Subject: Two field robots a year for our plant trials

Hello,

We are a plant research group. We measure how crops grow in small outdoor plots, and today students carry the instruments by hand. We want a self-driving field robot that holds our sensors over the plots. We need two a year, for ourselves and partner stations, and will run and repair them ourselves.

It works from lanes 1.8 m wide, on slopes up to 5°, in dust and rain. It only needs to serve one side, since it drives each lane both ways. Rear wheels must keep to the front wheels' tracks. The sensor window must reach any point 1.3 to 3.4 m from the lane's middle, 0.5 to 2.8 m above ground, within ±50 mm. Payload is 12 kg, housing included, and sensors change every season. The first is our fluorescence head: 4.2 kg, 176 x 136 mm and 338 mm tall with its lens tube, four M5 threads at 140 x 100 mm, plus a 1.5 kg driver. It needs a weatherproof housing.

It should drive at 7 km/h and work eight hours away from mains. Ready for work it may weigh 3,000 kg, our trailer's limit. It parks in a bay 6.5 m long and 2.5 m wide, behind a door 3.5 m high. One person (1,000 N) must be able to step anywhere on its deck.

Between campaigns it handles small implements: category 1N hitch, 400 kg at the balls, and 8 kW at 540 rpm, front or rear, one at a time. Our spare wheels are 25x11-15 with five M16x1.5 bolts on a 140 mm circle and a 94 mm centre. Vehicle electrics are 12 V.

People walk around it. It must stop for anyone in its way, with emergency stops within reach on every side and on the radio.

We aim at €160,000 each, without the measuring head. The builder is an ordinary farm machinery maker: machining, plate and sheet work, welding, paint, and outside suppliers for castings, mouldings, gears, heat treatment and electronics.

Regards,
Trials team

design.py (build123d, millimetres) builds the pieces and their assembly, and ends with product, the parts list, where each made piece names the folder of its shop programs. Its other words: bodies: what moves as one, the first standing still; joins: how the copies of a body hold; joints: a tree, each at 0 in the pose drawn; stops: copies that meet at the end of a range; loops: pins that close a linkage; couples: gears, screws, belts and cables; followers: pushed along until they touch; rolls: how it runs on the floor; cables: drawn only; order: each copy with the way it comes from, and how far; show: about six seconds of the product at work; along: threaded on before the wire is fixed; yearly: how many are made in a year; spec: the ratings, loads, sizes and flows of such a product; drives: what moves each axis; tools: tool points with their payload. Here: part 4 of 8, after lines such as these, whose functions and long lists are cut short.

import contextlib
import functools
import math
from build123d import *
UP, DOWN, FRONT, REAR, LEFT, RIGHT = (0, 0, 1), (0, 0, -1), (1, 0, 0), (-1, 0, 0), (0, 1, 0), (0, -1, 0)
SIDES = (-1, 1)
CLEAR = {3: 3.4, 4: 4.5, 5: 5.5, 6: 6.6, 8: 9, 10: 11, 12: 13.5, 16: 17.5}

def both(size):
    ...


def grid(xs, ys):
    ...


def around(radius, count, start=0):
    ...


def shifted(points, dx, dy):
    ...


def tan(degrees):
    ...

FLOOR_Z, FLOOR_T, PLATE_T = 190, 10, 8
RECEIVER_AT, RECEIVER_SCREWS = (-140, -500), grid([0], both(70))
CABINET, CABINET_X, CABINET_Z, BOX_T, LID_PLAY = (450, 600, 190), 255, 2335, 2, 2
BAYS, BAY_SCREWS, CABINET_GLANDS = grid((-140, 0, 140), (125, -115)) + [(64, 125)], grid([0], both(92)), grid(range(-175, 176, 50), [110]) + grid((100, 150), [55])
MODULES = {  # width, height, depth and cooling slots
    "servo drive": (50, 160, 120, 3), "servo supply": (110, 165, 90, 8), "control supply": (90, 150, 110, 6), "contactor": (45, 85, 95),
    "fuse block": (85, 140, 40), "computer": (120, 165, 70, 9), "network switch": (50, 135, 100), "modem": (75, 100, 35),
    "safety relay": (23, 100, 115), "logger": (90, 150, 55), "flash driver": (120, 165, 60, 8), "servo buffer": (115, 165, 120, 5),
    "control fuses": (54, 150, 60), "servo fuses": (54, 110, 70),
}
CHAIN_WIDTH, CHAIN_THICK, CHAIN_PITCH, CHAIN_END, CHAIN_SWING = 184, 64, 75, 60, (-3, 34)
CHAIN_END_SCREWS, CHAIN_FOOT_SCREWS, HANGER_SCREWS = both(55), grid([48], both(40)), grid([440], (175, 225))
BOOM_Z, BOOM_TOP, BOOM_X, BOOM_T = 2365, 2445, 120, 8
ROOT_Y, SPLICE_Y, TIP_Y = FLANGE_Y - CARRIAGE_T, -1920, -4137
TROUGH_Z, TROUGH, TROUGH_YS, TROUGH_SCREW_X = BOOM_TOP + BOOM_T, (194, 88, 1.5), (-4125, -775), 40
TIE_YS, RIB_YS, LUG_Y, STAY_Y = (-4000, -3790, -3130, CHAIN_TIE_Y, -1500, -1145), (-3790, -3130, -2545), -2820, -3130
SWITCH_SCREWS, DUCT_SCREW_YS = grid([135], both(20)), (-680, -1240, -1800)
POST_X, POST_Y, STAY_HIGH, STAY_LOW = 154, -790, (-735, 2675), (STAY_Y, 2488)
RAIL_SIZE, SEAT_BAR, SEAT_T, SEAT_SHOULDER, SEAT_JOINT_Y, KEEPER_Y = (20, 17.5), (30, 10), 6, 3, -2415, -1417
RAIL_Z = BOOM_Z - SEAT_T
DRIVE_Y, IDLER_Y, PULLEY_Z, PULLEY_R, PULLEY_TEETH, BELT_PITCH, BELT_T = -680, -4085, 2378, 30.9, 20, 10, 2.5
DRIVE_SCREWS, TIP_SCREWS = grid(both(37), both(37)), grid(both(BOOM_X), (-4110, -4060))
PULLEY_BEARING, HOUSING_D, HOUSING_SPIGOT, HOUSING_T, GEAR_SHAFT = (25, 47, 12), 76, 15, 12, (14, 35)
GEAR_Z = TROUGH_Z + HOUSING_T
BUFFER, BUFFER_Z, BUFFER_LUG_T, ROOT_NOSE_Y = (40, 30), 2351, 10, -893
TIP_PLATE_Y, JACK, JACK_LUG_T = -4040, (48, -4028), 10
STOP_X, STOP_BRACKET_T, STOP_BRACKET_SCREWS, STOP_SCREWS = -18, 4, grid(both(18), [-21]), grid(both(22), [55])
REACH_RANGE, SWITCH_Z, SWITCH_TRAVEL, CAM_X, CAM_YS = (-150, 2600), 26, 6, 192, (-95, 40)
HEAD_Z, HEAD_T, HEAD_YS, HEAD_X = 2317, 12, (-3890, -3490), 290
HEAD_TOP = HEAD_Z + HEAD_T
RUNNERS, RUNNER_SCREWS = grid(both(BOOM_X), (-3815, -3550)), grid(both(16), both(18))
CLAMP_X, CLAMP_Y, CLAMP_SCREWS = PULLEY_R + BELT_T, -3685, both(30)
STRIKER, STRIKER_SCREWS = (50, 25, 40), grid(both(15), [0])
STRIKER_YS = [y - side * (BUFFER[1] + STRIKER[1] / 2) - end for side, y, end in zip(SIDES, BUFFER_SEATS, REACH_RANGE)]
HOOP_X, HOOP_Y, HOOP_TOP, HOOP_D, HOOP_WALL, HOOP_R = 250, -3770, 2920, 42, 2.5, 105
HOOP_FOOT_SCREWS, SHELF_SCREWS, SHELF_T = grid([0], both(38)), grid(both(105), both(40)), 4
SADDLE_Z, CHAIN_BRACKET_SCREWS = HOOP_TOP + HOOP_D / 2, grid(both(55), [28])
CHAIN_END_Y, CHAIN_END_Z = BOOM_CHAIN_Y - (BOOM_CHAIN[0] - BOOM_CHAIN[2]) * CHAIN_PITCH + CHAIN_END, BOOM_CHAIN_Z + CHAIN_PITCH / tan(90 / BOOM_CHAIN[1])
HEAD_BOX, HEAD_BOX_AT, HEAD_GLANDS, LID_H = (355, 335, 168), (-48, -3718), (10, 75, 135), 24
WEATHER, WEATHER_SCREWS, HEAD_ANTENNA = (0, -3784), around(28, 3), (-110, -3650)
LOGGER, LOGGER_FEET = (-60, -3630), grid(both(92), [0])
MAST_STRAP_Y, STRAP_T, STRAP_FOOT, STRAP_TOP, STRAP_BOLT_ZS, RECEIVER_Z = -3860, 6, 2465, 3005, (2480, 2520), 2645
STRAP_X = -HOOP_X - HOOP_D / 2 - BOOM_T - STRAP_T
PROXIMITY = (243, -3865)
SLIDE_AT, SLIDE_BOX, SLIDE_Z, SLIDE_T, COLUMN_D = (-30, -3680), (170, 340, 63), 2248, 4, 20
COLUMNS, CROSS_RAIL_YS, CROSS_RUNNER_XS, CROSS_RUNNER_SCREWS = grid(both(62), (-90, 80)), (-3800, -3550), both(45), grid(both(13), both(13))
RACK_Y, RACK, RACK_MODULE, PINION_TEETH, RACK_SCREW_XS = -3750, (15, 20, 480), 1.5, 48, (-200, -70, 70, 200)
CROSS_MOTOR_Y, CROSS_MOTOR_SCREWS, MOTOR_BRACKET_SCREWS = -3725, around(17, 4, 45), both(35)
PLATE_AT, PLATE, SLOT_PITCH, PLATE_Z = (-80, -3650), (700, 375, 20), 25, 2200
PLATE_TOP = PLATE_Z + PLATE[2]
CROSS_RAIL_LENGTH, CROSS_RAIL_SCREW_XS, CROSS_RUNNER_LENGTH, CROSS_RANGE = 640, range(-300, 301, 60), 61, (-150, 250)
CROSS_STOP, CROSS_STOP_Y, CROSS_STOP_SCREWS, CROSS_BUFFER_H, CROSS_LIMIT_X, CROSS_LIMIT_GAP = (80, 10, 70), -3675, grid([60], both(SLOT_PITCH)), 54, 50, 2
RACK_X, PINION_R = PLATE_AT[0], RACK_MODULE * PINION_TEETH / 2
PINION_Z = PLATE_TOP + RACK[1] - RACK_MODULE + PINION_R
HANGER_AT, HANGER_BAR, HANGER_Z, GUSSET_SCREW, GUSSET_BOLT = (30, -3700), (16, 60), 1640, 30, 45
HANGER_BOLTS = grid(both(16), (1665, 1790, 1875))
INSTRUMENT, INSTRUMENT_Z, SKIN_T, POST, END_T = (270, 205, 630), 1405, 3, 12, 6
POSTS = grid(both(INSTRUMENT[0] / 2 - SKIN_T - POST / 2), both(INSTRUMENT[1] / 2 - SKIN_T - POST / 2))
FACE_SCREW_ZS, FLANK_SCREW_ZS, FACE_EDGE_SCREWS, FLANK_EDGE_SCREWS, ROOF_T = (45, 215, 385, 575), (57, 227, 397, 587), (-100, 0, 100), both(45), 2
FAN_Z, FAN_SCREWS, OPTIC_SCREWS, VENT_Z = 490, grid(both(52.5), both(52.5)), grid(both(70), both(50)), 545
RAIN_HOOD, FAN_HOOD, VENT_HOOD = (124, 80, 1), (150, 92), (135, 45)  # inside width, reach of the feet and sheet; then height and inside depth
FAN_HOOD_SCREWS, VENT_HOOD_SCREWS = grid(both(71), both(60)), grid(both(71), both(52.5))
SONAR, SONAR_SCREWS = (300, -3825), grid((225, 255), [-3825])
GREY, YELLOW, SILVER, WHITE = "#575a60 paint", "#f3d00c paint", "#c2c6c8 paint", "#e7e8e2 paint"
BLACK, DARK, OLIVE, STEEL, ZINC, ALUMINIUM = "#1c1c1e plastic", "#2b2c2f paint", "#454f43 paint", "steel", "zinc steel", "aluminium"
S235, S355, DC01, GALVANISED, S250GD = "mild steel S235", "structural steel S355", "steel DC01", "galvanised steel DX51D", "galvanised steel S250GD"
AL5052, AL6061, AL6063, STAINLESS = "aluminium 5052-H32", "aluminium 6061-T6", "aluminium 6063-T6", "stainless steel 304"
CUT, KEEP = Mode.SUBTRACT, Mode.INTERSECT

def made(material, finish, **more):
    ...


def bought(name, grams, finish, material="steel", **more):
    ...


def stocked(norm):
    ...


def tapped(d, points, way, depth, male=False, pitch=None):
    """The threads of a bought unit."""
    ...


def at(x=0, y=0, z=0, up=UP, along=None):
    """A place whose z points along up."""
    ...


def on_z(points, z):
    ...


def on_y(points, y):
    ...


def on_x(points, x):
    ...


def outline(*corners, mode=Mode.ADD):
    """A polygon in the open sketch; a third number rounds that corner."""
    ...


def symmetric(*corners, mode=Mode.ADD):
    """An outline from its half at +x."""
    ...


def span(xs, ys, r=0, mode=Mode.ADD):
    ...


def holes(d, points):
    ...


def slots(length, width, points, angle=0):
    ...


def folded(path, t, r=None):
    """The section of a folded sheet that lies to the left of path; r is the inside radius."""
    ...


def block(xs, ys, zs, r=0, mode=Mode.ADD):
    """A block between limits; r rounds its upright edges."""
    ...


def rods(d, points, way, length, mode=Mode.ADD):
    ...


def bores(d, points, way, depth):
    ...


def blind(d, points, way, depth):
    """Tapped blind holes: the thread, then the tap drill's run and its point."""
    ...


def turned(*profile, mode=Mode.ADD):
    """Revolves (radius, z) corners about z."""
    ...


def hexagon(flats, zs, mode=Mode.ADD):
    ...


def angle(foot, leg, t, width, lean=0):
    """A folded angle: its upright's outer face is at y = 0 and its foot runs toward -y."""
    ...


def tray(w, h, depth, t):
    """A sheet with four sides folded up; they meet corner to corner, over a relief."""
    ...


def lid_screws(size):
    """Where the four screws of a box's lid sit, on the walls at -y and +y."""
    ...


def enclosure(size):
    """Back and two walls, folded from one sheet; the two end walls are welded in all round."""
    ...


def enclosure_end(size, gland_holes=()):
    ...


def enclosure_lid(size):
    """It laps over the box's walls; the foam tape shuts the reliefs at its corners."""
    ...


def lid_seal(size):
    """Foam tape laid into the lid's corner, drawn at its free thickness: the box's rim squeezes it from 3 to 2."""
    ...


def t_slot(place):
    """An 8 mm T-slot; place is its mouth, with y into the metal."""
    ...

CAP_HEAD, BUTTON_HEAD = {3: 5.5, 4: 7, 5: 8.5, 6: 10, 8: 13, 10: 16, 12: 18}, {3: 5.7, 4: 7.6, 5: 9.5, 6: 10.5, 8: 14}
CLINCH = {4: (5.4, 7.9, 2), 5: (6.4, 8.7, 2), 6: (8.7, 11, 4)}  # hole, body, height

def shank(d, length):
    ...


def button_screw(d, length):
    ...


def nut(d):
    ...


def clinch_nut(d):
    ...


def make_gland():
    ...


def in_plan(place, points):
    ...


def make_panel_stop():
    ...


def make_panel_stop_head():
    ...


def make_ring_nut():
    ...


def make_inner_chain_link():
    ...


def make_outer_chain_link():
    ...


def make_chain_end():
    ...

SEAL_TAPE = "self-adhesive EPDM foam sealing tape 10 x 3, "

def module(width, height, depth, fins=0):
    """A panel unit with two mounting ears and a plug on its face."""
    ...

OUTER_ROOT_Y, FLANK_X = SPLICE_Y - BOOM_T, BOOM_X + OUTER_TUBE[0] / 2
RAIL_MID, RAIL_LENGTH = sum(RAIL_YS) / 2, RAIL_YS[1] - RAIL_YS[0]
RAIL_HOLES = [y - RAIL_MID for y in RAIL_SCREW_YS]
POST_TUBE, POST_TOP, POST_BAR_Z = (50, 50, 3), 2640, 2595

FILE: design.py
@made(S235, YELLOW)
def make_post_bar():
    with BuildPart() as bar:
        with BuildSketch():
            Circle(HOOP_D / 2)
            holes(HOOP_D - 2 * HOOP_WALL, [(0, 0)])
        extrude(amount=POST_X - POST_TUBE[0], both=True)
        bores(4.2, [(0, 0, 0)], RIGHT, HOOP_D)  # vent
    return bar.part


@made(S355, YELLOW)
def make_stay_ear():
    y, z = STAY_LOW
    with BuildPart() as ear:
        with BuildSketch():
            outline((y + 32, TROUGH_Z), (y + 22, z + 24, 14), (y - 14, z + 24, 14), (y - 115, TROUGH_Z), (y - 115, BOOM_TOP), (y - 36, BOOM_TOP), (y - 36, TROUGH_Z))
            holes(12.5, [STAY_LOW])
        extrude(amount=BOOM_T / 2, both=True)
    return ear.part


STAY_LENGTH = math.dist(STAY_LOW, STAY_HIGH)


@bought("wire rope stay 6 mm, 2.4 m, with M12 turnbuckle and two eyes", 1100, "stainless steel", "stainless steel")
def make_stay():
    with BuildPart() as stay:
        rods(32, on_z([(0, 0), (STAY_LENGTH, 0)], -4), UP, 8)
        rods(6, [(0, 0, 0)], FRONT, STAY_LENGTH)
        for start, length, d in ((45, 385, 12), (120, 190, 22), (370, 40, 19), (STAY_LENGTH - 150, 80, 7.8)):
            rods(d, [(start, 0, 0)], FRONT, length)
        block((140, 290), both(5), both(12), mode=CUT)
        bores(12.5, on_z([(0, 0), (STAY_LENGTH, 0)], -4), UP, 8)
    return stay.part


@made(GALVANISED, "#4b4d4c paint")
def make_cable_rail():
    length = ROOT_Y - SPLICE_Y - 40
    with BuildPart() as rail:
        with BuildSketch(Plane.YZ):
            folded([(-29, 15), (-29, 0), (29, 0), (29, 15)], 1.5)
        extrude(amount=length / 2, both=True)
        with BuildSketch():
            with Locations(*grid([x + 40 for x in range(-640, 600, 80)], [0])):
                SlotOverall(48, 12)
            with Locations(*grid([y - DUCT_SCREW_YS[1] for y in DUCT_SCREW_YS], [0])):
                Circle(CLEAR[4] / 2)
        extrude(amount=1.5, mode=CUT)
    return rail.part


def trough(start, end):
    """The two lengths meet on the splice plate."""
    width, height, t = TROUGH
    with BuildSketch(Plane.XZ.offset(-start)) as section:
        folded([(-width / 2, height), (-width / 2, 0), (width / 2, 0), (width / 2, height)], t, 2 * t)
    extrude(section.sketch, end - start, dir=LEFT)
    bores(CLEAR[5], on_z(grid(both(TROUGH_SCREW_X), [y for y in TIE_YS if start < y < end]), 0), UP, t)


@made(STAINLESS, "stainless steel")
def make_outer_trough():
    with BuildPart() as length:
        trough(TROUGH_YS[0], OUTER_ROOT_Y + 3.5)
    return length.part


@made(STAINLESS, "stainless steel")
def make_root_trough():
    with BuildPart() as length:
        trough(SPLICE_Y - 3.5, TROUGH_YS[1])
    return length.part


# ---------------------------------------------------------------- Reach axis

def guide_rail(length, width, height, screw, places):
    """Lies along x on z = 0, with a ball track in each flank."""
    with BuildSketch(Plane.YZ) as section:
        symmetric((width / 2, 0), (width / 2, height - 9), (width / 2 - 2, height - 7), (width / 2 - 2, height - 5), (width / 2, height - 3), (width / 2, height))
    extrude(section.sketch, length / 2, both=True)
    bores(CLEAR[screw], [(x, 0, 0) for x in places], UP, height)
    bores(CAP_HEAD[screw] + 1, [(x, 0, 9) for x in places], UP, height)


def guide_runner(length, width, total, rail_width, rail_height, screw, places):
    """Drawn on its rail's foot, z = 0."""
    w, h = rail_width / 2 + 0.04, rail_height + 0.04
    block(both(length / 2 - 12), both(width / 2), (4.5, total))
    block(both(length / 2), both(width / 2 - 1), (4.5, total - 1))  # end caps with wipers
    with BuildSketch(Plane.YZ) as track:
        symmetric((w, 0), (w, h - 9), (w - 2, h - 7), (w - 2, h - 5.1), (w, h - 3.1), (w, h))
    extrude(track.sketch, length, both=True, mode=CUT)
    bores(screw, on_z(places, total), DOWN, 8)


@bought(f"profile rail guide size 20, stainless, {RAIL_LENGTH} long", 6950, "#55564e paint", "stainless steel")
def make_boom_rail():  # the caps on its holes are left out
    with BuildPart() as rail:
        guide_rail(RAIL_LENGTH, *RAIL_SIZE, 5, RAIL_HOLES)
    return rail.part


@bought("recirculating ball runner size 20 with wipers", 300, STEEL, threads=tapped(5, [(y, x, 30) for x, y in RUNNER_SCREWS], DOWN, 8))
def make_boom_runner():
    with BuildPart() as runner:
        guide_runner(78, 44, RAIL_Z - HEAD_TOP, *RAIL_SIZE, 5, [(y, x) for x, y in RUNNER_SCREWS])
    return runner.part


REACH_MOTOR = "servo motor 48 V 400 W with brake, multiturn encoder and 10:1 planetary gearbox"


@bought(REACH_MOTOR, 2900, DARK, "aluminium")
def make_reach_motor():
    with BuildPart() as motor:
        block(both(45), both(45), (0, 8), 6)
        turned((0, -5), (25, -5), (25, 0), (30, 0), (30, 72), (0, 72))
        block(both(30), both(30), (72, 195), 7)
        rods(52, [(0, 0, 195)], UP, 28)
        rods(20, [(0, 0, 150), (0, 0, 180)], LEFT, 52)
        bores(14.1, [(0, 0, -5)], UP, 55)
        bores(40.1, [(0, 0, 20)], UP, 30)
        bores(CLEAR[6], on_z(DRIVE_SCREWS, 0), UP, 8)
    return motor.part


@bought(REACH_MOTOR, 110, STEEL)
def make_reach_shaft():  # it carries torque only
    r, low = GEAR_SHAFT[0] / 2, -GEAR_SHAFT[1]
    with BuildPart() as shaft:
        turned((0, low), (r - 0.5, low), (r, low + 0.5), (r, 20.1), (20, 20.1), (20, 49.9), (0, 49.9))
        block((0, r + 2), both(2.48), (low + 2, low + 27))  # key DIN 6885 5 x 5
    return shaft.part


BEARING_FACES = (BOOM_Z - BOOM_T + HOUSING_SPIGOT, TROUGH_Z - HOUSING_SPIGOT - 0.3)  # the inner faces of the pulley's bearings, with 0.3 of float


@bought("drive pulley for a belt axis, AT10, 20 teeth, 32 wide, with two 25 k5 journals and a keyed 14 bore", 1100, STEEL)
def make_reach_pulley():
    (low, high), top = [z - PULLEY_Z for z in BEARING_FACES], GEAR_Z - 7 - PULLEY_Z
    r, width, bore = PULLEY_BEARING[0] / 2 + 0.005, PULLEY_BEARING[2], GEAR_SHAFT[0] / 2 + 0.01
    with BuildPart() as pulley:
        turned((0, low - width), (r - 0.5, low - width), (r, low - width + 0.5), (r, low), (15.5, low), (15.5, 0), (35, 0), (35, 4), (PULLEY_R, 4), (PULLEY_R, 38), (35, 38), (35, 42), (15.5, 42), (15.5, high), (r, high), (r, top - 0.5), (r - 0.5, top), (0, top))
        with Locations((0, 0, 21)), PolarLocations(PULLEY_R, PULLEY_TEETH):
            Box(5, 5.5, 34, mode=CUT)
        bores(2 * bore, [(0, 0, top)], DOWN, GEAR_SHAFT[1] - 4)
        block((0, bore + 2.3), both(2.5), (top - GEAR_SHAFT[1] + 4, top), mode=CUT)
    return pulley.part


@made(AL6061, ALUMINIUM)
def make_pulley_housing():  # one above and one below the belt; the upper one centres the gearbox
    spigot, seat, pilot, floor = HOUSING_D / 2 - 0.015, PULLEY_BEARING[1] / 2 + 0.01, 25.02, PULLEY_BEARING[2] - HOUSING_SPIGOT
    with BuildPart() as housing:
        turned((seat + 0.5, -HOUSING_SPIGOT), (spigot - 1, -HOUSING_SPIGOT), (spigot, 1 - HOUSING_SPIGOT), (spigot, 0), (62, 0), (62, HOUSING_T - 1), (61, HOUSING_T), (pilot + 0.5, HOUSING_T), (pilot, HOUSING_T - 0.5), (pilot, HOUSING_T - 6), (20, HOUSING_T - 6), (20, floor), (seat, floor), (seat, 0.5 - HOUSING_SPIGOT))
        bores(CLEAR[6], on_z(DRIVE_SCREWS, 0), UP, HOUSING_T)
    return housing.part


@bought("sealed ball bearing 25 x 47 x 12", 35, STEEL)
def make_pulley_inner_ring():  # its balls are drawn as a rib
    with BuildPart() as ring:
        turned((12.5, 0), (16, 0), (16, 3), (21, 3), (21, 9), (16, 9), (16, 12), (12.5, 12))
    return ring.part


@bought("sealed ball bearing 25 x 47 x 12", 45, STEEL)
def make_pulley_outer_ring():  # size 6005-2RS
    with BuildPart() as ring:
        turned((16.05, 0.3), (20, 0.3), (20, 0), (23.5, 0), (23.5, 12), (20, 12), (20, 11.7), (16.05, 11.7), (16.05, 9.05), (21.05, 9.05), (21.05, 2.95), (16.05, 2.95))
    return ring.part


@bought("timing belt 32 AT10, steel cords, open length 7010", 1300, "#d9d6c8 plastic", "TPU")
def make_reach_belt():  # its two ends meet under the clamp plate; drawn endless and without teeth
    with BuildPart() as belt:
        with BuildSketch():
            SlotCenterToCenter(DRIVE_Y - IDLER_Y, 2 * CLAMP_X, rotation=90)
            SlotCenterToCenter(DRIVE_Y - IDLER_Y, 2 * PULLEY_R, rotation=90, mode=CUT)
        extrude(amount=32)
    return belt.part


IDLER_H, IDLER_BEARING = 42, (15, 32, 9)


@made(AL6061, ALUMINIUM)
def make_idler():
    seat, width = IDLER_BEARING[1] / 2 - 0.01, IDLER_BEARING[2]
    with BuildPart() as idler:
        turned((seat + 0.5, 0), (35, 0), (35, 4), (PULLEY_R, 4), (PULLEY_R, IDLER_H - 4), (35, IDLER_H - 4), (35, IDLER_H), (seat + 0.5, IDLER_H), (seat, IDLER_H - 0.5), (seat, IDLER_H - width), (14, IDLER_H - width), (14, width), (seat, width), (seat, 0.5))
    return idler.part


@made("steel C45", ZINC)
def make_idler_axle():
    r, foot = IDLER_BEARING[0] / 2, PULLEY_Z - BOOM_Z
    groove = foot + IDLER_H
    with BuildPart() as axle:
        turned((0, 0), (20, 0), (20, foot - 3), (9.5, foot - 3), (9.5, foot), (r, foot), (r, groove), (7.15, groove), (7.15, groove + 1.1), (r, groove + 1.1), (r, groove + 3.5), (r - 0.5, groove + 4), (0, groove + 4))
        blind(8, [(0, 0, 0)], UP, 14)
    return axle.part


@made(AL6061, ALUMINIUM)
def make_idler_spacer():
    length = IDLER_H - 2 * IDLER_BEARING[2]
    with BuildPart() as spacer:
        turned((7.6, 0), (9.5, 0), (9.5, length), (7.6, length))
    return spacer.part


@stocked("BEARING 6002")
def make_idler_inner_ring():
    with BuildPart() as ring:
        turned((7.5, 0), (10.2, 0), (10.2, 9), (7.5, 9))
    return ring.part


@stocked("BEARING 6002")
def make_idler_outer_ring():
    with BuildPart() as ring:
        turned((10.25, 0.3), (13.5, 0.3), (13.5, 0), (16, 0), (16, 9), (13.5, 9), (13.5, 8.7), (10.25, 8.7))
    return ring.part


STOP_BRACKET = Pos(STOP_X, TIP_Y + 2, BOOM_Z) * Rot(0, 0, 180)


@made(S235, YELLOW)
def make_tip_plate():
    with BuildPart() as plate:
        with BuildSketch():
            span(both(145), (TIP_Y + 4, TIP_PLATE_Y), 8)
            slots(22, CLEAR[6], TIP_SCREWS, 90)  # the belt is tensioned along these
            holes(CLEAR[8], [(0, IDLER_Y)])
            holes(5, in_plan(STOP_BRACKET, STOP_BRACKET_SCREWS))
        extrude(amount=BOOM_T)
    return plate.part


@bought("rubber buffer 40 x 30 with M8 stud, 250 N/mm", 85, "black rubber", threads=tapped(8, [(0, 0, 0)], DOWN, 23, male=True))
def make_buffer():  # it stops the head from full speed in 9, with 30 of rail to spare, and the sensor plate in 3
    d, length = BUFFER
    with BuildPart() as buffer:
        turned((0, 0), (d / 2, 0), (d / 2, length, 3), (0, length))
        shank(8, 23)
    return buffer.part


@made(S235, DARK)
def make_stop_bracket():
    with BuildPart() as bracket:
        angle(29, 90, STOP_BRACKET_T, 70)
        bores(CLEAR[5], on_z(STOP_BRACKET_SCREWS, 0), UP, STOP_BRACKET_T)
        bores(CLEAR[5], on_y(STOP_SCREWS, 0), RIGHT, STOP_BRACKET_T)
    return bracket.part


STOP_UNIT = "emergency stop station IP65, two opening contacts 24 V 3 A"


@bought(STOP_UNIT, 170, "#e9b211 plastic", "PC", threads=tapped(5, on_z([(x, 0) for x, _ in STOP_SCREWS], 0), UP, 10))
def make_stop_station():
    with BuildPart() as station:
        block(both(37), both(40), (0, 58), 8)
        bores(5, on_z([(x, 0) for x, _ in STOP_SCREWS], 0), UP, 10)
        bores(7, on_z(grid(both(28), both(31)), 58), DOWN, 6)
    return station.part


@bought(STOP_UNIT, 30, "#d8402e plastic", "PC")
def make_stop_button():
    with BuildPart() as button:
        turned((0, 58), (15, 58), (15, 76), (20, 80), (20, 98, 6), (0, 100))
    return button.part


LIMIT_SWITCH = "roller plunger limit switch IP67, 24 V 2 A, trips at 1.5 of 6 mm"


@bought(LIMIT_SWITCH, 140, "#8f9190 paint", "zinc")
def make_limit_switch():
    with BuildPart() as switch:
        block(both(16), both(30), (0, 4), 3)
        block(both(16), both(13), (4, 36), 3)
        rods(16, [(0, 0, SWITCH_Z)], FRONT, 32)
        bores(9.1, [(32, 0, SWITCH_Z)], REAR, 32 + SWITCH_TRAVEL)
        bores(12, [(5 - SWITCH_TRAVEL, 0, SWITCH_Z)], FRONT, 5 + SWITCH_TRAVEL)
        bores(CLEAR[5], on_z([(0, y) for _, y in SWITCH_SCREWS], 0), UP, 4)
    return switch.part


@bought(LIMIT_SWITCH, 20, STEEL)
def make_switch_roller():
    with BuildPart() as roller:
        rods(9, [(0, 0, SWITCH_Z)], FRONT, 50)
        rods(11.8, [(5, 0, SWITCH_Z)], FRONT, 5)
        rods(20, [(50, 0, SWITCH_Z - 5)], UP, 10)
    return roller.part


# ---------------------------------------------------------------- Head

CLAMP_BAR, CLAMP_PLATE, BELT_Z = (20, 140, 99), (160, 57, 15), PULLEY_Z + 21
CLAMP_MID, CLAMP_BOLTS = CLAMP_X + CLAMP_BAR[0] / 2, grid(both(55), both(20.5))


@made(AL6061, YELLOW)
def make_head_plate():
    with BuildPart() as plate:
        with BuildSketch():
            symmetric((HEAD_X, HEAD_YS[0], 10), (HEAD_X, HOOP_Y + 70, 20), (165, HOOP_Y + 130, 30), (165, HEAD_YS[1], 12))
            outline((-165, HEAD_YS[0]), (-165, HOOP_Y - 58, 20), (-HEAD_X, HOOP_Y - 58), (-HEAD_X, HEAD_YS[0]), mode=CUT)
            holes(CLEAR[5], [p for runner in RUNNERS for p in shifted(RUNNER_SCREWS, *runner)])
            holes(8, [(CLAMP_MID, CLAMP_Y + y) for y in CLAMP_SCREWS])
            holes(CLEAR[8], shifted(COLUMNS, *SLIDE_AT) + [p for y in STRIKER_YS for p in shifted(STRIKER_SCREWS, 0, y)])
            holes(8, [p for x in both(HOOP_X) for p in shifted(HOOP_FOOT_SCREWS, x, HOOP_Y)])
            holes(12, [PROXIMITY])
            holes(30, grid(both(HOOP_X), [HOOP_Y]))
        extrude(amount=HEAD_T)
    return plate.part


@made(AL6061, ALUMINIUM)
def make_striker():  # meets a buffer face on
    width, depth, height = STRIKER
    with BuildPart() as striker:
        block(both(width / 2), both(depth / 2), (0, height))
        blind(8, on_z(STRIKER_SCREWS, 0), UP, 20)
    return striker.part


@made(AL6061, ALUMINIUM)
def make_belt_clamp():  # the belt's ends are clamped to it above the boom; it is then screwed down from above
    with BuildPart() as clamp:
        block(both(CLAMP_BAR[0] / 2), both(CLAMP_BAR[1] / 2), (0, CLAMP_BAR[2]))
        bores(CLEAR[8], [(0, y, 0) for y in CLAMP_SCREWS], UP, CLAMP_BAR[2])
        bores(8, on_x(shifted(CLAMP_BOLTS, 0, BELT_Z - HEAD_TOP), -10), FRONT, CLAMP_BAR[0])
    return clamp.part


@bought("toothed clamp plate AT10 for a 32 mm belt, 160 x 57 x 15", 330, ALUMINIUM, "aluminium")
def make_clamp_plate():  # eight teeth hold each end of the belt
    length, width, t = CLAMP_PLATE
    with BuildPart() as plate:
        block(both(length / 2), both(width / 2), (0, t))
        with Locations(*[(x + BELT_PITCH / 2, 0, t) for x in range(-length // 2, length // 2, BELT_PITCH)]):
            Box(5.5, width, 5, mode=CUT)
        bores(CLEAR[8], on_z(CLAMP_BOLTS, 0), UP, t)
    return plate.part


HOOP_Z = HEAD_TOP + BOOM_T


@made(S235, YELLOW)
def make_hoop():
    with BuildPart() as hoop:
        with BuildLine(Plane.XZ):
            FilletPolyline((-HOOP_X, 0), (-HOOP_X, HOOP_TOP - HOOP_Z), (HOOP_X, HOOP_TOP - HOOP_Z), (HOOP_X, 0), radius=HOOP_R)
        with BuildSketch():
            with Locations((-HOOP_X, 0)):
                Circle(HOOP_D / 2)
                Circle(HOOP_D / 2 - HOOP_WALL, mode=CUT)
        sweep()
    return hoop.part


@made(S235, YELLOW)
def make_hoop_foot():
    with BuildPart() as foot:
        with BuildSketch():
            span(both(32), both(52), 12)
            holes(CLEAR[8], HOOP_FOOT_SCREWS)
            holes(30, [(0, 0)])
        extrude(amount=BOOM_T)
    return foot.part


@made(S235, YELLOW)
def make_switch_cam():  # presses a limit switch in by 3, from 20 before each buffer
    (tip, root), ramp = CAM_YS, 10 / tan(30)
    with BuildPart() as cam:
        with BuildSketch():
            outline((CAM_X, root, 10), (CAM_X, tip, 10), (CAM_X + 10, tip - ramp), (CAM_X + 22, tip - ramp, 4), (CAM_X + 26, -45, 20), (HOOP_X - 10, -27, 3), (HOOP_X - 10, 27, 3), (CAM_X + 22, root + ramp, 4), (CAM_X + 10, root + ramp))
            holes(HOOP_D, [(HOOP_X, 0)])
        extrude(amount=BOOM_T / 2, both=True)
    return cam.part


SADDLE_T = 6


@made(S235, YELLOW)
def make_hoop_saddle():
    with BuildPart() as saddle:
        with BuildSketch():
            span(both(125), (-60, CHAIN_END_Y - HOOP_Y + 45), 10)
            holes(6, SHELF_SCREWS + shifted(CHAIN_BRACKET_SCREWS, 0, CHAIN_END_Y - HOOP_Y))
        extrude(amount=SADDLE_T)
    return saddle.part


@made(GALVANISED, DARK)
def make_chain_bracket():
    drop = SADDLE_Z - CHAIN_END_Z
    with BuildPart() as bracket:
        angle(42, drop + 32, 3, CHAIN_WIDTH)
        bores(CLEAR[6], [(x, -y, 0) for x, y in CHAIN_BRACKET_SCREWS], UP, 3)
        bores(CLEAR[8], on_y(grid(CHAIN_END_SCREWS, [drop]), 0), RIGHT, 3)
        with BuildSketch(Plane.XZ):
            with Locations((0, drop)):
                SlotOverall(80, 34)
        extrude(amount=3, mode=CUT)
    return bracket.part


HEAD_BOX_Z = SADDLE_Z + SADDLE_T + SHELF_T
HEAD_BOX_SCREWS = shifted(SHELF_SCREWS, -HEAD_BOX_AT[0], HOOP_Y - HEAD_BOX_AT[1])
LOGGER_NUTS = shifted(LOGGER_FEET, LOGGER[0] - HEAD_BOX_AT[0], LOGGER[1] - HEAD_BOX_AT[1])
HEAD_LID_TOP = HEAD_BOX_Z + HEAD_BOX[2] + 2 * BOX_T


@made(AL5052, ALUMINIUM)
def make_shelf():
    with BuildPart() as shelf:
        with BuildSketch():
            span((-230, 205), (-130, 215), 4)
            holes(CLEAR[6], SHELF_SCREWS)
            holes(14, shifted(LOGGER_FEET, LOGGER[0], LOGGER[1] - HOOP_Y) + shifted(CHAIN_BRACKET_SCREWS, 0, CHAIN_END_Y - HOOP_Y) + [(175, 120)])
        extrude(amount=SHELF_T)
    return shelf.part


GLAND_Z, EARTH_SCREWS = 82, grid([60], (88, 118))


@made(AL5052, "#d5d6d2 paint")
def make_head_box():
    with BuildPart() as box:
        enclosure(HEAD_BOX)
        bores(CLEAR[6], on_z(HEAD_BOX_SCREWS, 0), UP, BOX_T)
        bores(CLINCH[5][0], on_z(LOGGER_NUTS, 0), UP, BOX_T)
        bores(CLEAR[5], on_y(EARTH_SCREWS, -HEAD_BOX[1] / 2), LEFT, BOX_T)
    return box.part


@made(AL5052, "#d5d6d2 paint")
def make_head_box_front():
    with BuildPart() as end:
        enclosure_end(HEAD_BOX, grid(HEAD_GLANDS, [GLAND_Z]))
    return end.part


@made(AL5052, "#d5d6d2 paint")
def make_head_box_rear():
    with BuildPart() as end:
        enclosure_end(HEAD_BOX, [(HEAD_GLANDS[0], GLAND_Z)])
    return end.part


@bought("bar for cable screens, 50 x 12 x 8, with two M5 threads", 35, "brass", "brass", threads=tapped(5, on_z(grid([0], both(15)), 0), UP, 8))
def make_screen_bar():
    with BuildPart() as bar:
        block(both(6), both(25), (0, 8), 1)
        bores(5, on_z(grid([0], both(15)), 0), UP, 8)
    return bar.part


def on_lid(x, y):
    """The head's lid lies upside down, turned about x."""
    return (x - HEAD_BOX_AT[0], HEAD_BOX_AT[1] - y)


@made(AL5052, "#d5d6d2 paint")
def make_head_lid():
    with BuildPart() as lid:
        enclosure_lid(HEAD_BOX)
        bores(CLEAR[6], on_z([on_lid(*p) for p in shifted(WEATHER_SCREWS, *WEATHER)], 0), UP, BOX_T)
        bores(16.5, on_z([on_lid(*WEATHER), on_lid(*HEAD_ANTENNA)], 0), UP, BOX_T)
    return lid.part


@bought(SEAL_TAPE + "1.4 m", 6, "black rubber", "EPDM foam")
def make_head_seal():
    with BuildPart() as seal:
        lid_seal(HEAD_BOX)
    return seal.part


@bought("sensor logger with Ethernet and serial ports, 24 V 8 W", 650, "#35507a paint", "aluminium")
def make_logger():
    with BuildPart() as unit:
        module(*MODULES["logger"])
    return unit.part


@bought("weather transmitter with ultrasonic wind sensor and radiation shield, 24 V 3 W", 750, "#efefe8 plastic", "PC", threads=tapped(6, on_z(WEATHER_SCREWS, 0), UP, 12))
def make_weather_station():
    with BuildPart() as station:
        turned((0, 0), (42, 0), (42, 30), (63, 42), (63, 52), (40, 60), (40, 172), (64, 172), (64, 215, 6), (45, 236, 20), (0, 240))
        for z in range(68, 160, 21):
            turned((39, z + 10), (55, z + 10), (61, z), (64, z), (58, z + 14), (39, z + 14))
        rods(12, on_z(around(56, 3, -55), 205), UP, 80)
        bores(6, on_z(WEATHER_SCREWS, 0), UP, 12)
    return station.part


@made(S235, YELLOW)
def make_strap_lug():
    with BuildPart() as lug:
        with BuildSketch():
            span((MAST_STRAP_Y - 28, HOOP_Y + 15), (STRAP_FOOT, STRAP_FOOT + 70), 6)
            holes(8, grid([MAST_STRAP_Y], STRAP_BOLT_ZS))
        extrude(amount=BOOM_T)
    return lug.part


@made(S355, ZINC)
def make_receiver_strap():
    with BuildPart() as strap:
        with BuildSketch(Plane.XZ):
            folded([(-560, STRAP_TOP), (-485, STRAP_TOP), (STRAP_X, STRAP_TOP - 230), (STRAP_X, STRAP_FOOT)], STRAP_T, 9)
        extrude(amount=28, both=True)
        bores(CLEAR[8], on_x(grid([0], STRAP_BOLT_ZS), STRAP_X), FRONT, STRAP_T)
        bores(CLEAR[6], on_x(shifted(RECEIVER_SCREWS, 0, RECEIVER_Z), STRAP_X), FRONT, STRAP_T)
        bores(16.5, [(-535, 0, STRAP_TOP)], UP, STRAP_T)
    return strap.part


RECEIVER = "RTK GNSS receiver in an IP65 case, 9 to 36 V, 5 W"


@bought(RECEIVER, 900, "#e4e5e2 plastic", "PC", threads=tapped(6, on_z(RECEIVER_SCREWS, 0), UP, 12))
def make_receiver():
    with BuildPart() as case:
        block(both(65), both(100), (0, 70), 8)
        bores(6, on_z(RECEIVER_SCREWS, 0), UP, 12)
    return case.part


@bought(RECEIVER, 150, "#1f3f9a plastic", "PC")
def make_receiver_lid():
    with BuildPart() as lid:
        block(both(65), both(95), (70, 92), 8)
    return lid.part


@bought("side-sensing inductive home sensor, 8 mm range, with M12 foot and plug, 24 V", 140, "#8d9a88 paint", "brass", threads=tapped(12, [(0, 0, 0)], DOWN, 12, male=True))
def make_home_sensor():  # reads the boom's lifting lug as it passes, 6 away
    with BuildPart() as sensor:
        hexagon(24, (0, 10))
        turned((0, 10), (9, 10), (9, 55), (13, 55), (13, 70), (9, 70), (9, 115), (7, 120), (7, 160), (0, 160))
        shank(12, 12)
    return sensor.part


# ---------------------------------------------------------------- Cross slide

SLIDE_FLOOR = SLIDE_Z + SLIDE_T
CROSS_RUNNERS = grid(CROSS_RUNNER_XS, [y - SLIDE_AT[1] for y in CROSS_RAIL_YS])
CROSS_LIMITS = grid(both(CROSS_LIMIT_X), [CROSS_STOP_Y - SLIDE_AT[1]])
MOTOR_PLATE_T = 10
MOTOR_PLATE_FEET = grid(MOTOR_BRACKET_SCREWS, [CROSS_MOTOR_Y - MOTOR_PLATE_T / 2 - SLIDE_AT[1]])


@made(AL5052, YELLOW)
def make_slide_housing():
    with BuildPart() as housing:
        tray(*SLIDE_BOX, SLIDE_T)
        bores(CLEAR[4], on_z([p for runner in CROSS_RUNNERS for p in shifted(CROSS_RUNNER_SCREWS, *runner)], 0), UP, SLIDE_T)
        bores(CLEAR[8], on_z(COLUMNS, 0), UP, SLIDE_T)
        bores(CLEAR[5], on_z(MOTOR_PLATE_FEET, 0), UP, SLIDE_T)
        bores(12.5, on_z(CROSS_LIMITS, 0), UP, SLIDE_T)
        block(both(34), [RACK_Y - SLIDE_AT[1] + y for y in both(11)], (0, SLIDE_T), 4, CUT)
        bores(24, [(-SLIDE_BOX[0] / 2, 110, 36)], FRONT, SLIDE_T)
    return housing.part


@made(AL6061, ALUMINIUM)
def make_slide_column():
    length = HEAD_Z - SLIDE_FLOOR
    with BuildPart() as column:
        rods(COLUMN_D, [(0, 0, 0)], UP, length)
        blind(8, [(0, 0, 0)], UP, 18)
        blind(8, [(0, 0, length)], DOWN, 18)
    return column.part


@made(AL6061, ALUMINIUM)
def make_cross_motor_plate():
    low = SLIDE_FLOOR - PINION_Z
    with BuildPart() as plate:
        with BuildSketch():
            symmetric((45, low), (45, 5, 10), (24, 28, 10))
            holes(22.5, [(0, 0)])
            holes(CLEAR[4], CROSS_MOTOR_SCREWS)
        extrude(amount=MOTOR_PLATE_T)
        blind(5, [(x, low, MOTOR_PLATE_T / 2) for x in MOTOR_BRACKET_SCREWS], LEFT, 11)
    return plate.part


CROSS_MOTOR = "servo motor 48 V 100 W with brake, absolute encoder and 40:1 planetary gearbox"


@bought(CROSS_MOTOR, 1150, DARK, "aluminium", threads=tapped(4, on_z(CROSS_MOTOR_SCREWS, 0), DOWN, 9))
def make_cross_motor():
    with BuildPart() as motor:
        turned((0, 2), (11, 2), (11, 0), (21, 0), (21, -62), (0, -62))
        block(both(20), both(20), (-175, -62), 5)
        bores(10.1, [(0, 0, 2)], DOWN, 35)
        bores(4, on_z(CROSS_MOTOR_SCREWS, 0), DOWN, 9)
    return motor.part


PINION_FACE, PINION_W = CROSS_MOTOR_Y - RACK_Y - 8, 16


@bought(CROSS_MOTOR, 50, STEEL)
def make_cross_shaft():
    with BuildPart() as shaft:
        turned((0, -32.9), (4.995, -32.9), (4.995, 45.5), (4.5, 46), (0, 46))
        block(both(6), (4, 6), (PINION_FACE + PINION_W, 46), mode=CUT)  # flat for the set screw
        block((0, 6.2), both(1.47), (PINION_FACE + 2, PINION_FACE + 27))  # key DIN 6885 3 x 3
    return shaft.part


BACKLASH, PINION_BORE, PINION_HUB, PINION_KEYWAY = 0.12, 10, (26, 12), (3, 6.4)


@made("steel C45", "blackened steel")
def make_pinion():
    base, root, tip = PINION_R * math.cos(math.radians(20)), PINION_R - 1.25 * RACK_MODULE, PINION_R + RACK_MODULE
    involute = lambda r: math.tan(math.acos(base / r)) - math.acos(base / r)
    half = lambda r: (math.pi * RACK_MODULE / 2 - BACKLASH) / (2 * PINION_R) + involute(PINION_R) - involute(r)
    polar = lambda r, a: (r * math.cos(a), r * math.sin(a))
    step = 2 * math.pi / PINION_TEETH
    with BuildPart() as pinion:
        with BuildSketch():
            with BuildLine():
                for a in (k * step for k in range(PINION_TEETH)):
                    for flank in SIDES:
                        ThreePointArc(*[polar(r, a + flank * half(r)) for r in (root, PINION_R, tip)])
                    Line(polar(tip, a - half(tip)), polar(tip, a + half(tip)))
                    Line(polar(root, a + half(root)), polar(root, a + step - half(root)))
            make_face()
        extrude(amount=PINION_W)
        rods(PINION_HUB[0], [(0, 0, PINION_W)], UP, PINION_HUB[1])
        bores(PINION_BORE, [(0, 0, 0)], UP, PINION_W + PINION_HUB[1])
        block((0, PINION_KEYWAY[1]), both(PINION_KEYWAY[0] / 2), (0, PINION_W + PINION_HUB[1]), mode=CUT)
        bores(5, [(0, 0, PINION_W + PINION_HUB[1] / 2)], LEFT, PINION_HUB[0])
    return pinion.part


RACK_STEP = math.pi * RACK_MODULE
RACK_GAPS = [SLIDE_AT[0] - RACK_X + k * RACK_STEP for k in range(-60, 40)]  # one gap lies under the pinion


@made("steel C45", "blackened steel")
def make_rack():  # set to the pinion in its screws' holes and on shims
    width, height, length = RACK
    gap = lambda depth: RACK_STEP / 4 + (RACK_MODULE - depth) * tan(20)
    with BuildPart() as rack:
        block(both(length / 2), both(width / 2), (0, height))
        with BuildSketch(Plane.XZ):
            with Locations(*[(x, height) for x in RACK_GAPS]):
                symmetric((gap(2.25 * RACK_MODULE), -2.25 * RACK_MODULE), (gap(-0.2), 0.2))
        extrude(amount=width, both=True, mode=CUT)
        blind(4, [(x, 0, 0) for x in RACK_SCREW_XS], UP, 9)
    return rack.part

@bought("profile rail guide size 15, stainless, 640 long", 930, STEEL, "stainless steel")
def make_cross_rail():
    with BuildPart() as rail:
        guide_rail(CROSS_RAIL_LENGTH, 15, 15, 4, CROSS_RAIL_SCREW_XS)
    return rail.part


@bought("recirculating ball runner size 15 with wipers", 180, STEEL, threads=tapped(4, on_z(CROSS_RUNNER_SCREWS, SLIDE_Z - PLATE_TOP), DOWN, 8))
def make_cross_runner():
    with BuildPart() as runner:
        guide_runner(CROSS_RUNNER_LENGTH, 34, SLIDE_Z - PLATE_TOP, 15, 15, 4, CROSS_RUNNER_SCREWS)
    return runner.part


CROSS_STOPS = [at(SLIDE_AT[0] + side * (SLIDE_BOX[0] / 2 + BUFFER[1] + CROSS_STOP[1]) - end, CROSS_STOP_Y, PLATE_TOP, up=(0, side, 0), along=(-side, 0, 0)) for side, end in zip(SIDES, reversed(CROSS_RANGE))]
CROSS_STOP_FEET = [p for place in CROSS_STOPS for p in in_plan(place, on_y(CROSS_STOP_SCREWS, 0))]


@made(AL6061, ALUMINIUM)
def make_cross_stop():  # its buffer meets the slide housing face on, with 44 of rail to spare, and its foot trips a limit sensor
    leg, t, width = CROSS_STOP
    with BuildPart() as stop:
        with BuildSketch():
            outline((0, 0), (leg, 0), (leg, t), (t, t), (t, leg), (0, leg))
        extrude(amount=width / 2, both=True)
        bores(8, [(0, CROSS_BUFFER_H, 0)], FRONT, t)
        bores(CLEAR[6], on_y(CROSS_STOP_SCREWS, 0), LEFT, t)
    return stop.part


LIMIT_REACH = SLIDE_FLOOR - PLATE_TOP - CROSS_STOP[1] - CROSS_LIMIT_GAP


@bought("inductive limit sensor M12x1, flush, 4 mm range on all metals, opening contact, 24 V", 25, "chrome", "brass", threads=tapped(12, [(0, 0, 0)], DOWN, LIMIT_REACH, male=True, pitch=1))
def make_limit_sensor():  # drawn with its upper nut
    with BuildPart() as sensor:
        rods(12, [(0, 0, -LIMIT_REACH)], UP, 36)
        hexagon(17, (0, 4))
    return sensor.part


@bought("thin nut M12x1 for a sensor", 4, "chrome", "brass", threads=tapped(12, [(0, 0, 0)], UP, 4, pitch=1))
def make_sensor_nut():
    with BuildPart() as part:
        hexagon(17, (0, 4))
        bores(12, [(0, 0, 0)], UP, 4)
    return part.part


GUSSET_SCREWS = [(HANGER_AT[0] + x, HANGER_AT[1]) for x in both(HANGER_BAR[0] / 2 + GUSSET_SCREW)]


@made(AL6063, "#b4b7b2 aluminium")
def make_sensor_plate():
    """A T-slot table profile; it lies along z, and its y is up."""
    length, width, t = PLATE
    down = lambda d, points: bores(d, [(y - PLATE_AT[1], t, x - PLATE_AT[0]) for x, y in points], RIGHT, t - 11)
    with BuildPart() as plate:
        with BuildSketch():
            span(both(width / 2), (0, t))
            for k in range(-7, 8):
                t_slot(Pos(k * SLOT_PITCH, 0))
            for side in SIDES:
                span((side * (width / 2 - 4), side * width), (9, 14), mode=CUT)
        extrude(amount=length / 2, both=True)
        down(4, grid([RACK_X + x for x in CROSS_RAIL_SCREW_XS], CROSS_RAIL_YS))
        down(CLEAR[4], grid([RACK_X + x for x in RACK_SCREW_XS], [RACK_Y]))
        down(6, GUSSET_SCREWS + SONAR_SCREWS + CROSS_STOP_FEET)
    return plate.part


@made(AL5052, ALUMINIUM)
def make_sonar_bracket():
    with BuildPart() as bracket:
        with BuildSketch():
            outline((-88, -12, 4), (-26, -12), (-22, -22, 6), (22, -22, 10), (22, 22, 10), (-22, 22, 6), (-26, 12), (-88, 12, 4))
            holes(CLEAR[6], shifted(SONAR_SCREWS, -SONAR[0], -SONAR[1]))
            holes(20.5, [(0, 0)])
        extrude(amount=SHELF_T)
    return bracket.part


@bought("ultrasonic distance sensor with horn, M20 body, 24 V", 160, "#1f9d78 plastic", "PBT", threads=tapped(20, [(0, 0, 0)], DOWN, 60, male=True))
def make_sonar():
    with BuildPart() as sonar:
        turned((0, -62), (10, -62), (10, 0), (16, 0), (16, 30), (27, 62), (24, 62), (13, 35), (0, 35))
    return sonar.part


# ---------------------------------------------------------------- Hanger and instrument

@made(AL6061, ALUMINIUM)
def make_hanger():
    (t, width), length = HANGER_BAR, PLATE_Z - HANGER_Z
    with BuildPart() as hanger:
        block(both(t / 2), both(width / 2), (0, length))
        bores(CLEAR[6], on_x(shifted(HANGER_BOLTS, 0, -HANGER_Z), -t / 2), FRONT, t)
        bores(CLEAR[8], [(-t / 2, 0, length - GUSSET_BOLT)], FRONT, t)
    return hanger.part


@bought("die-cast gusset bracket 80 x 80 for 40 mm profile", 190, "#9b9e9c paint", "aluminium")
def make_gusset():
    with BuildPart() as gusset:
        with BuildSketch(Plane.YZ):
            outline((0, 0), (80, 0), (80, -7), (7, -80), (0, -80))
        extrude(amount=19, both=True)
        block(both(15), (6, 90), (-90, -6), mode=CUT)
        bores(CLEAR[6], [(0, GUSSET_SCREW, 0)], DOWN, 6)
        bores(CLEAR[8], [(0, 0, -GUSSET_BOLT)], LEFT, 6)
    return gusset.part


INSIDE_X, INSIDE_Y = INSTRUMENT[0] / 2 - SKIN_T, INSTRUMENT[1] / 2 - SKIN_T
FACE_SCREWS, FLANK_SCREWS = grid(both(INSIDE_X - POST / 2), FACE_SCREW_ZS), grid(both(INSIDE_Y - POST / 2), FLANK_SCREW_ZS)
TOP_GLANDS, TOP_PORTS, FLASH_DRIVER_Z, SERVICE_SOCKET = [(85, -50), (85, 10)], grid((-36, 25), [-65]), 440, (92, 590)
SKIN_H = INSTRUMENT[2] - ROOF_T
EDGE_ZS = (END_T / 2, SKIN_H - END_T / 2)


@made(AL6061, ALUMINIUM)
def make_corner_post():
    length = SKIN_H - 2 * END_T
    with BuildPart() as post:
        block(both(POST / 2), both(POST / 2), (0, length))
        blind(5, [(0, 0, 0)], UP, 12)
        blind(5, [(0, 0, length)], DOWN, 12)
        bores(4, [(0, -POST / 2, z - END_T) for z in FACE_SCREW_ZS], LEFT, POST)
        bores(4, [(-POST / 2, 0, z - END_T) for z in FLANK_SCREW_ZS], FRONT, POST)
    return post.part


def end_plate(*openings):
    """The base or the top; the skins are screwed to its edges."""
    with BuildSketch() as plan:
        span(both(INSIDE_X), both(INSIDE_Y), 1)
        holes(CLEAR[5], POSTS)
        for d, places in openings:
            holes(d, places)
    extrude(plan.sketch, END_T)
    for side in SIDES:
        blind(3, [(x, side * INSIDE_Y, END_T / 2) for x in FACE_EDGE_SCREWS], (0, -side, 0), 7)
        blind(3, [(side * INSIDE_X, y, END_T / 2) for y in FLANK_EDGE_SCREWS], (-side, 0, 0), 7)


@made(AL6061, ALUMINIUM)
def make_instrument_base():
    with BuildPart() as base:
        end_plate((CLEAR[5], OPTIC_SCREWS), (38, [(0, 0)]), (28, [(62, 0)]))
    return base.part


@made(AL6061, ALUMINIUM)
def make_instrument_top():
    with BuildPart() as top:
        end_plate((44, TOP_GLANDS + TOP_PORTS))
    return top.part


@made(AL5052, WHITE)
def make_instrument_roof():  # it lies on sealant over the upper edges of the four skins
    with BuildPart() as roof:
        with BuildSketch():
            RectangleRounded(*INSTRUMENT[:2], 1)
            holes(CLEAR[5], POSTS)
            holes(20.5, TOP_GLANDS + TOP_PORTS)
        extrude(amount=ROOF_T)
    return roof.part


@made(AL5052, WHITE)
def make_instrument_face():
    with BuildPart() as face:
        with BuildSketch():
            span(both(INSIDE_X), (0, SKIN_H))
            holes(CLEAR[4], FACE_SCREWS)
            holes(CLEAR[3], grid(FACE_EDGE_SCREWS, EDGE_ZS))
            holes(CLINCH[4][0], shifted(FAN_SCREWS + FAN_HOOD_SCREWS, 0, FAN_Z))
            holes(112, [(0, FAN_Z)])
            holes(20.5, [SERVICE_SOCKET])
        extrude(amount=SKIN_T)
    return face.part


@bought("capped service port, M20 body", 18, BLACK, "PA6", threads=tapped(20, [(0, 0, 0)], DOWN, 15, male=True))
def make_service_port():
    with BuildPart() as port:
        turned((0, -15), (10, -15), (10, 0), (14, 0), (14, 11, 3), (0, 11))
    return port.part


def instrument_flank():
    span(both(INSTRUMENT[1] / 2), (0, SKIN_H))
    holes(CLEAR[4], FLANK_SCREWS)
    holes(CLEAR[3], grid(FLANK_EDGE_SCREWS, EDGE_ZS))


@made(AL5052, WHITE)
def make_hanger_flank():
    with BuildPart() as flank:
        with BuildSketch():
            instrument_flank()
            holes(CLEAR[6], shifted(HANGER_BOLTS, 0, -INSTRUMENT_Z))
            holes(CLEAR[4], shifted(FAN_SCREWS, 0, VENT_Z))
            holes(118, [(0, VENT_Z)])
            holes(CLINCH[4][0], shifted(VENT_HOOD_SCREWS, 0, VENT_Z))
        extrude(amount=SKIN_T)
    return flank.part


@bought("mesh dust filter 120 mm with four M4 threads", 60, "#5d6163 paint", "aluminium", threads=tapped(4, on_z(FAN_SCREWS, 0), UP, 5))
def make_dust_filter():  # its mesh is drawn as bars
    with BuildPart() as mesh:
        with BuildSketch():
            RectangleRounded(120, 120, 6)
            holes(4, FAN_SCREWS)
            for y in range(-48, 49, 8):
                slots(2 * math.sqrt(56 ** 2 - y ** 2), 3, [(0, y)])
        extrude(amount=5)
    return mesh.part


@made(AL5052, WHITE)
def make_outer_flank():
    with BuildPart() as flank:
        with BuildSketch():
            instrument_flank()
            holes(CLINCH[5][0], shifted(BAY_SCREWS, 0, FLASH_DRIVER_Z))
        extrude(amount=SKIN_T)
    return flank.part


@bought("LIFT fluorescence head: blue LED flash, 685 nm detector and spectrometer optics, 24 V 40 W", 4200, BLACK, "aluminium", threads=tapped(5, on_z(OPTIC_SCREWS, 0), UP, 12))
def make_optical_head():
    with BuildPart() as optic:
        block(both(88), both(68), (0, 70), 10)
        turned((0, 70), (58, 70), (58, 215), (40, 235), (40, 290), (0, 290))
        rods(36, [(0, 0, -48)], UP, 48)
        rods(26, [(62, 0, -28)], UP, 28)
        bores(28, [(0, 0, -48)], UP, 6)
        bores(5, on_z(OPTIC_SCREWS, 0), UP, 12)
    return optic.part


@bought("LIFT flash driver and spectrometer, 24 V 20 W", 1500, ALUMINIUM, "aluminium")
def make_flash_driver():
    with BuildPart() as unit:
        module(*MODULES["flash driver"])
    return unit.part


@bought("filter fan 120 mm with finger guard, 24 V 4 W", 310, BLACK, "PBT")
def make_fan():
    with BuildPart() as fan:
        block(both(60), both(60), (0, 42), 6)
        bores(112, [(0, 0, 0)], UP, 42)
        rods(44, [(0, 0, 4)], UP, 38)
        with Locations((0, 0, 20)), PolarLocations(36, 7):
            Box(36, 26, 2, rotation=(35, 0, 0))
        with Locations((0, 0, 40.5)), PolarLocations(40, 4, 45):
            Box(40, 3, 3)
        for r in (30, 39, 48):
            turned((r - 1, 39.5), (r + 1, 39.5), (r + 1, 41.5), (r - 1, 41.5))
        bores(CLEAR[4], on_z(FAN_SCREWS, 0), UP, 42)
    return fan.part


def rain_hood(height, depth, screws):
    """Folded, and open below; its roof is welded in."""
    width, feet, t = RAIN_HOOD
    with BuildSketch(Plane.XZ) as section:
        folded([(-feet, 0), (-width / 2, 0), (-width / 2, depth), (width / 2, depth), (width / 2, 0), (feet, 0)], t)
    extrude(section.sketch, height / 2, both=True)
    block(both(width / 2), (height / 2 - t, height / 2), (0, depth))
    bores(CLEAR[4], on_z(screws, 0), UP, t)


@made(AL5052, WHITE)
def make_fan_hood():
    with BuildPart() as hood:
        rain_hood(*FAN_HOOD, FAN_HOOD_SCREWS)
    return hood.part


@made(AL5052, WHITE)
def make_vent_hood():  # its roof is notched for the hanger, and the slit round that takes sealant
    t, width = HANGER_BAR
    with BuildPart() as hood:
        rain_hood(*VENT_HOOD, VENT_HOOD_SCREWS)
        block(both(width / 2 + 0.5), (0, VENT_HOOD[0]), (-1, t + 0.5), mode=CUT)
    return hood.part


# ---------------------------------------------------------------- Assembly, in the order of the work
# Every screw without a lock nut is set with medium thread locker.

placed, bodies, joins, order = {}, {"chassis": []}, [], []
stage = {"steps": order, "frame": Location(), "body": "chassis"}


@contextlib.contextmanager
def within(**changes):
    """What follows goes onto another body, or is placed from another frame."""
    before = dict(stage)
    stage.update(changes, frame=before["frame"] * changes.get("frame", Location()))
    yield
    stage.update(before)


def heading(place, way=UP):
    return [round(v, 6) + 0 for v in (place * Pos(*way)).position - place.position]


def spot(x, y, z):
    return [round(v, 3) for v in (stage["frame"] * Pos(x, y, z)).position]


def enter(make, place, body=None):
    placed.setdefault(make.piece, []).append(stage["frame"] * place)
    name = f"{make.piece}-{len(placed[make.piece])}"
    bodies.setdefault(body or stage["body"], []).append(name)
    return name


def step(names, way, travel, **how):
    stage["steps"].append({"put": names, **(how or {"from": heading(stage["frame"], way), "travel": travel})})
    return names


def put(make, places, way=UP, travel=400, body=None, **how):
    """Copies of one piece come in from way."""
    return step([enter(make, place, body) for place in (places if isinstance(places, list) else [places])], way, travel, **how)


def unit(parts, way=UP, travel=400):
    """The parts of one bought unit, each (piece, place, body), go in together."""
    return step([enter(*part) for part in parts], way, travel)


def fasten(make, points, out, travel=60):
    """Screws or nuts whose heads look out."""
    return put(make, [at(*p, up=out) for p in points], out, travel)


@contextlib.contextmanager
def group(name, way=UP, travel=400, **how):
    """What follows is built aside, and then brought in as one."""
    steps = []
    with within(steps=steps):
        yield
    stage["steps"].append({"group": name, "steps": steps})
    step(["@" + name], way, travel, **how)


def join(how, these, *those):
    joins.extend([a, b, how] for a in these for others in those for b in others)
    return these


weld = functools.partial(join, "weld")  # MIG fillet welds


def clinch(d, points, out, sheet):
    join("press", fasten(clinch_nut(d), points, out, 20), sheet)


def lengthwise(y):
    """For a plate that is drawn in x and height; its z points to -y."""
    return at(0, y, 0, up=RIGHT)


def crosswise(x):
    """For a plate that is drawn in y and height; its z points to +x."""
    return at(x, 0, 0, up=FRONT)


def handed(side, z):
    """A flat plate drawn for +x, turned over for the other side."""
    return at(0, 0, z, up=(0, 0, side), along=(side, 0, 0))


def turned_round(side):
    return Rot(0, 0, 90 - 90 * side)


def glands(points, out, wall, make=make_gland):
    fasten(make, points, out)
    fasten(nut(20), [tuple(Vector(p) - Vector(out) * wall) for p in points], tuple(-Vector(out)), 20)


def panel_switch(point, out, parts=(make_panel_stop, make_panel_stop_head), wall=PLATE_T):
    with within(frame=at(*point, up=out)):
        unit([(make, at()) for make in parts], UP, 60)
        fasten(make_ring_nut, [(0, 0, -wall)], DOWN, 40)


def open_box(make, size, *ends):
    """Its end walls are welded in tight. The nuts for its lid sit outside, and centre the lid."""
    box = put(make, at())
    for side, end in zip(SIDES, ends):
        weld(put(end, crosswise(side * (size[0] - BOX_T) / 2), (side, 0, 0), 30), box)
    for side in SIDES:
        clinch(4, on_y(lid_screws(size), side * size[1] / 2), (0, side, 0), box)
    return box


def close_box(name, make, seal, size, fit_out=None):
    """fit_out puts on the lid what it carries."""
    with group(name, UP, 150):
        with within(frame=at(0, 0, size[2] + 2 * BOX_T, up=DOWN)):
            lid = put(make, at())
            join("glue", put(seal, at(), UP, 40), lid)
        if fit_out:
            fit_out()
    for side in SIDES:
        fasten(button_screw(4, 6), on_y(lid_screws(size), side * (size[1] / 2 + BOX_T + LID_PLAY)), (0, side, 0), 20)


NAME = {-1: "right", 1: "left"}
END = {-1: "rear", 1: "front"}
joints, stops, followers, loops, couples, drives, wheels, links = [], [], [], [], [], [], [], {}


def joint(name, kind, on, moves, point, axis, limits=None, **more):
    joints.append({"name": name, "type": kind, "on": on, "moves": moves, "at": spot(*point), "axis": heading(stage["frame"], axis), **({"range": list(limits)} if limits else {}), **more})


def stop(name, limits, pairs):
    stops.extend({"joint": name, "at": limit, "between": list(pair)} for limit, pair in zip(limits, pairs))


def drive(name, by, rated, peak, speed, brake=True):
    drives.append({"joint": name, "by": by, "rated": rated, "peak": peak, "speed": speed, "brake": brake})


def chain_bends(chain, rolled=0):
    """The angle at each pin once the bend has rolled so many links toward the moving end."""
    fixed, bend, moving = chain
    return [180 / bend * max(0, min(k + 1, fixed + rolled + bend) - max(k, fixed + rolled)) for k in range(fixed + bend + moving - 1)]


def lay_chain(name, chain, pin, fixed, moving, way):
    """From its first pin, at the end bracket on the fixed body, to the bracket on the moving one."""
    parts, before, links[name] = [(make_chain_end, pin * Rot(0, 180, 0), fixed)], fixed, []
    for k, bend in enumerate(chain_bends(chain)):
        pin, body = pin * Rot(0, 0, bend), f"{name} link {k + 1}"
        parts.append((make_outer_chain_link if k % 2 else make_inner_chain_link, pin, body))
        joint(body, "hinge", before, body, pin.position, heading(pin), [round(swing - bend, 2) for swing in (CHAIN_SWING if k else (-0.5, CHAIN_SWING[1]))], limp=True)
        links[name].append((body, pin))
        pin, before = pin * Pos(CHAIN_PITCH, 0), body
    unit([*parts, (make_chain_end, pin, moving)], way, 600)
    loops.append({"between": [before, moving], "at": spot(*pin.position), "axis": heading(pin)})
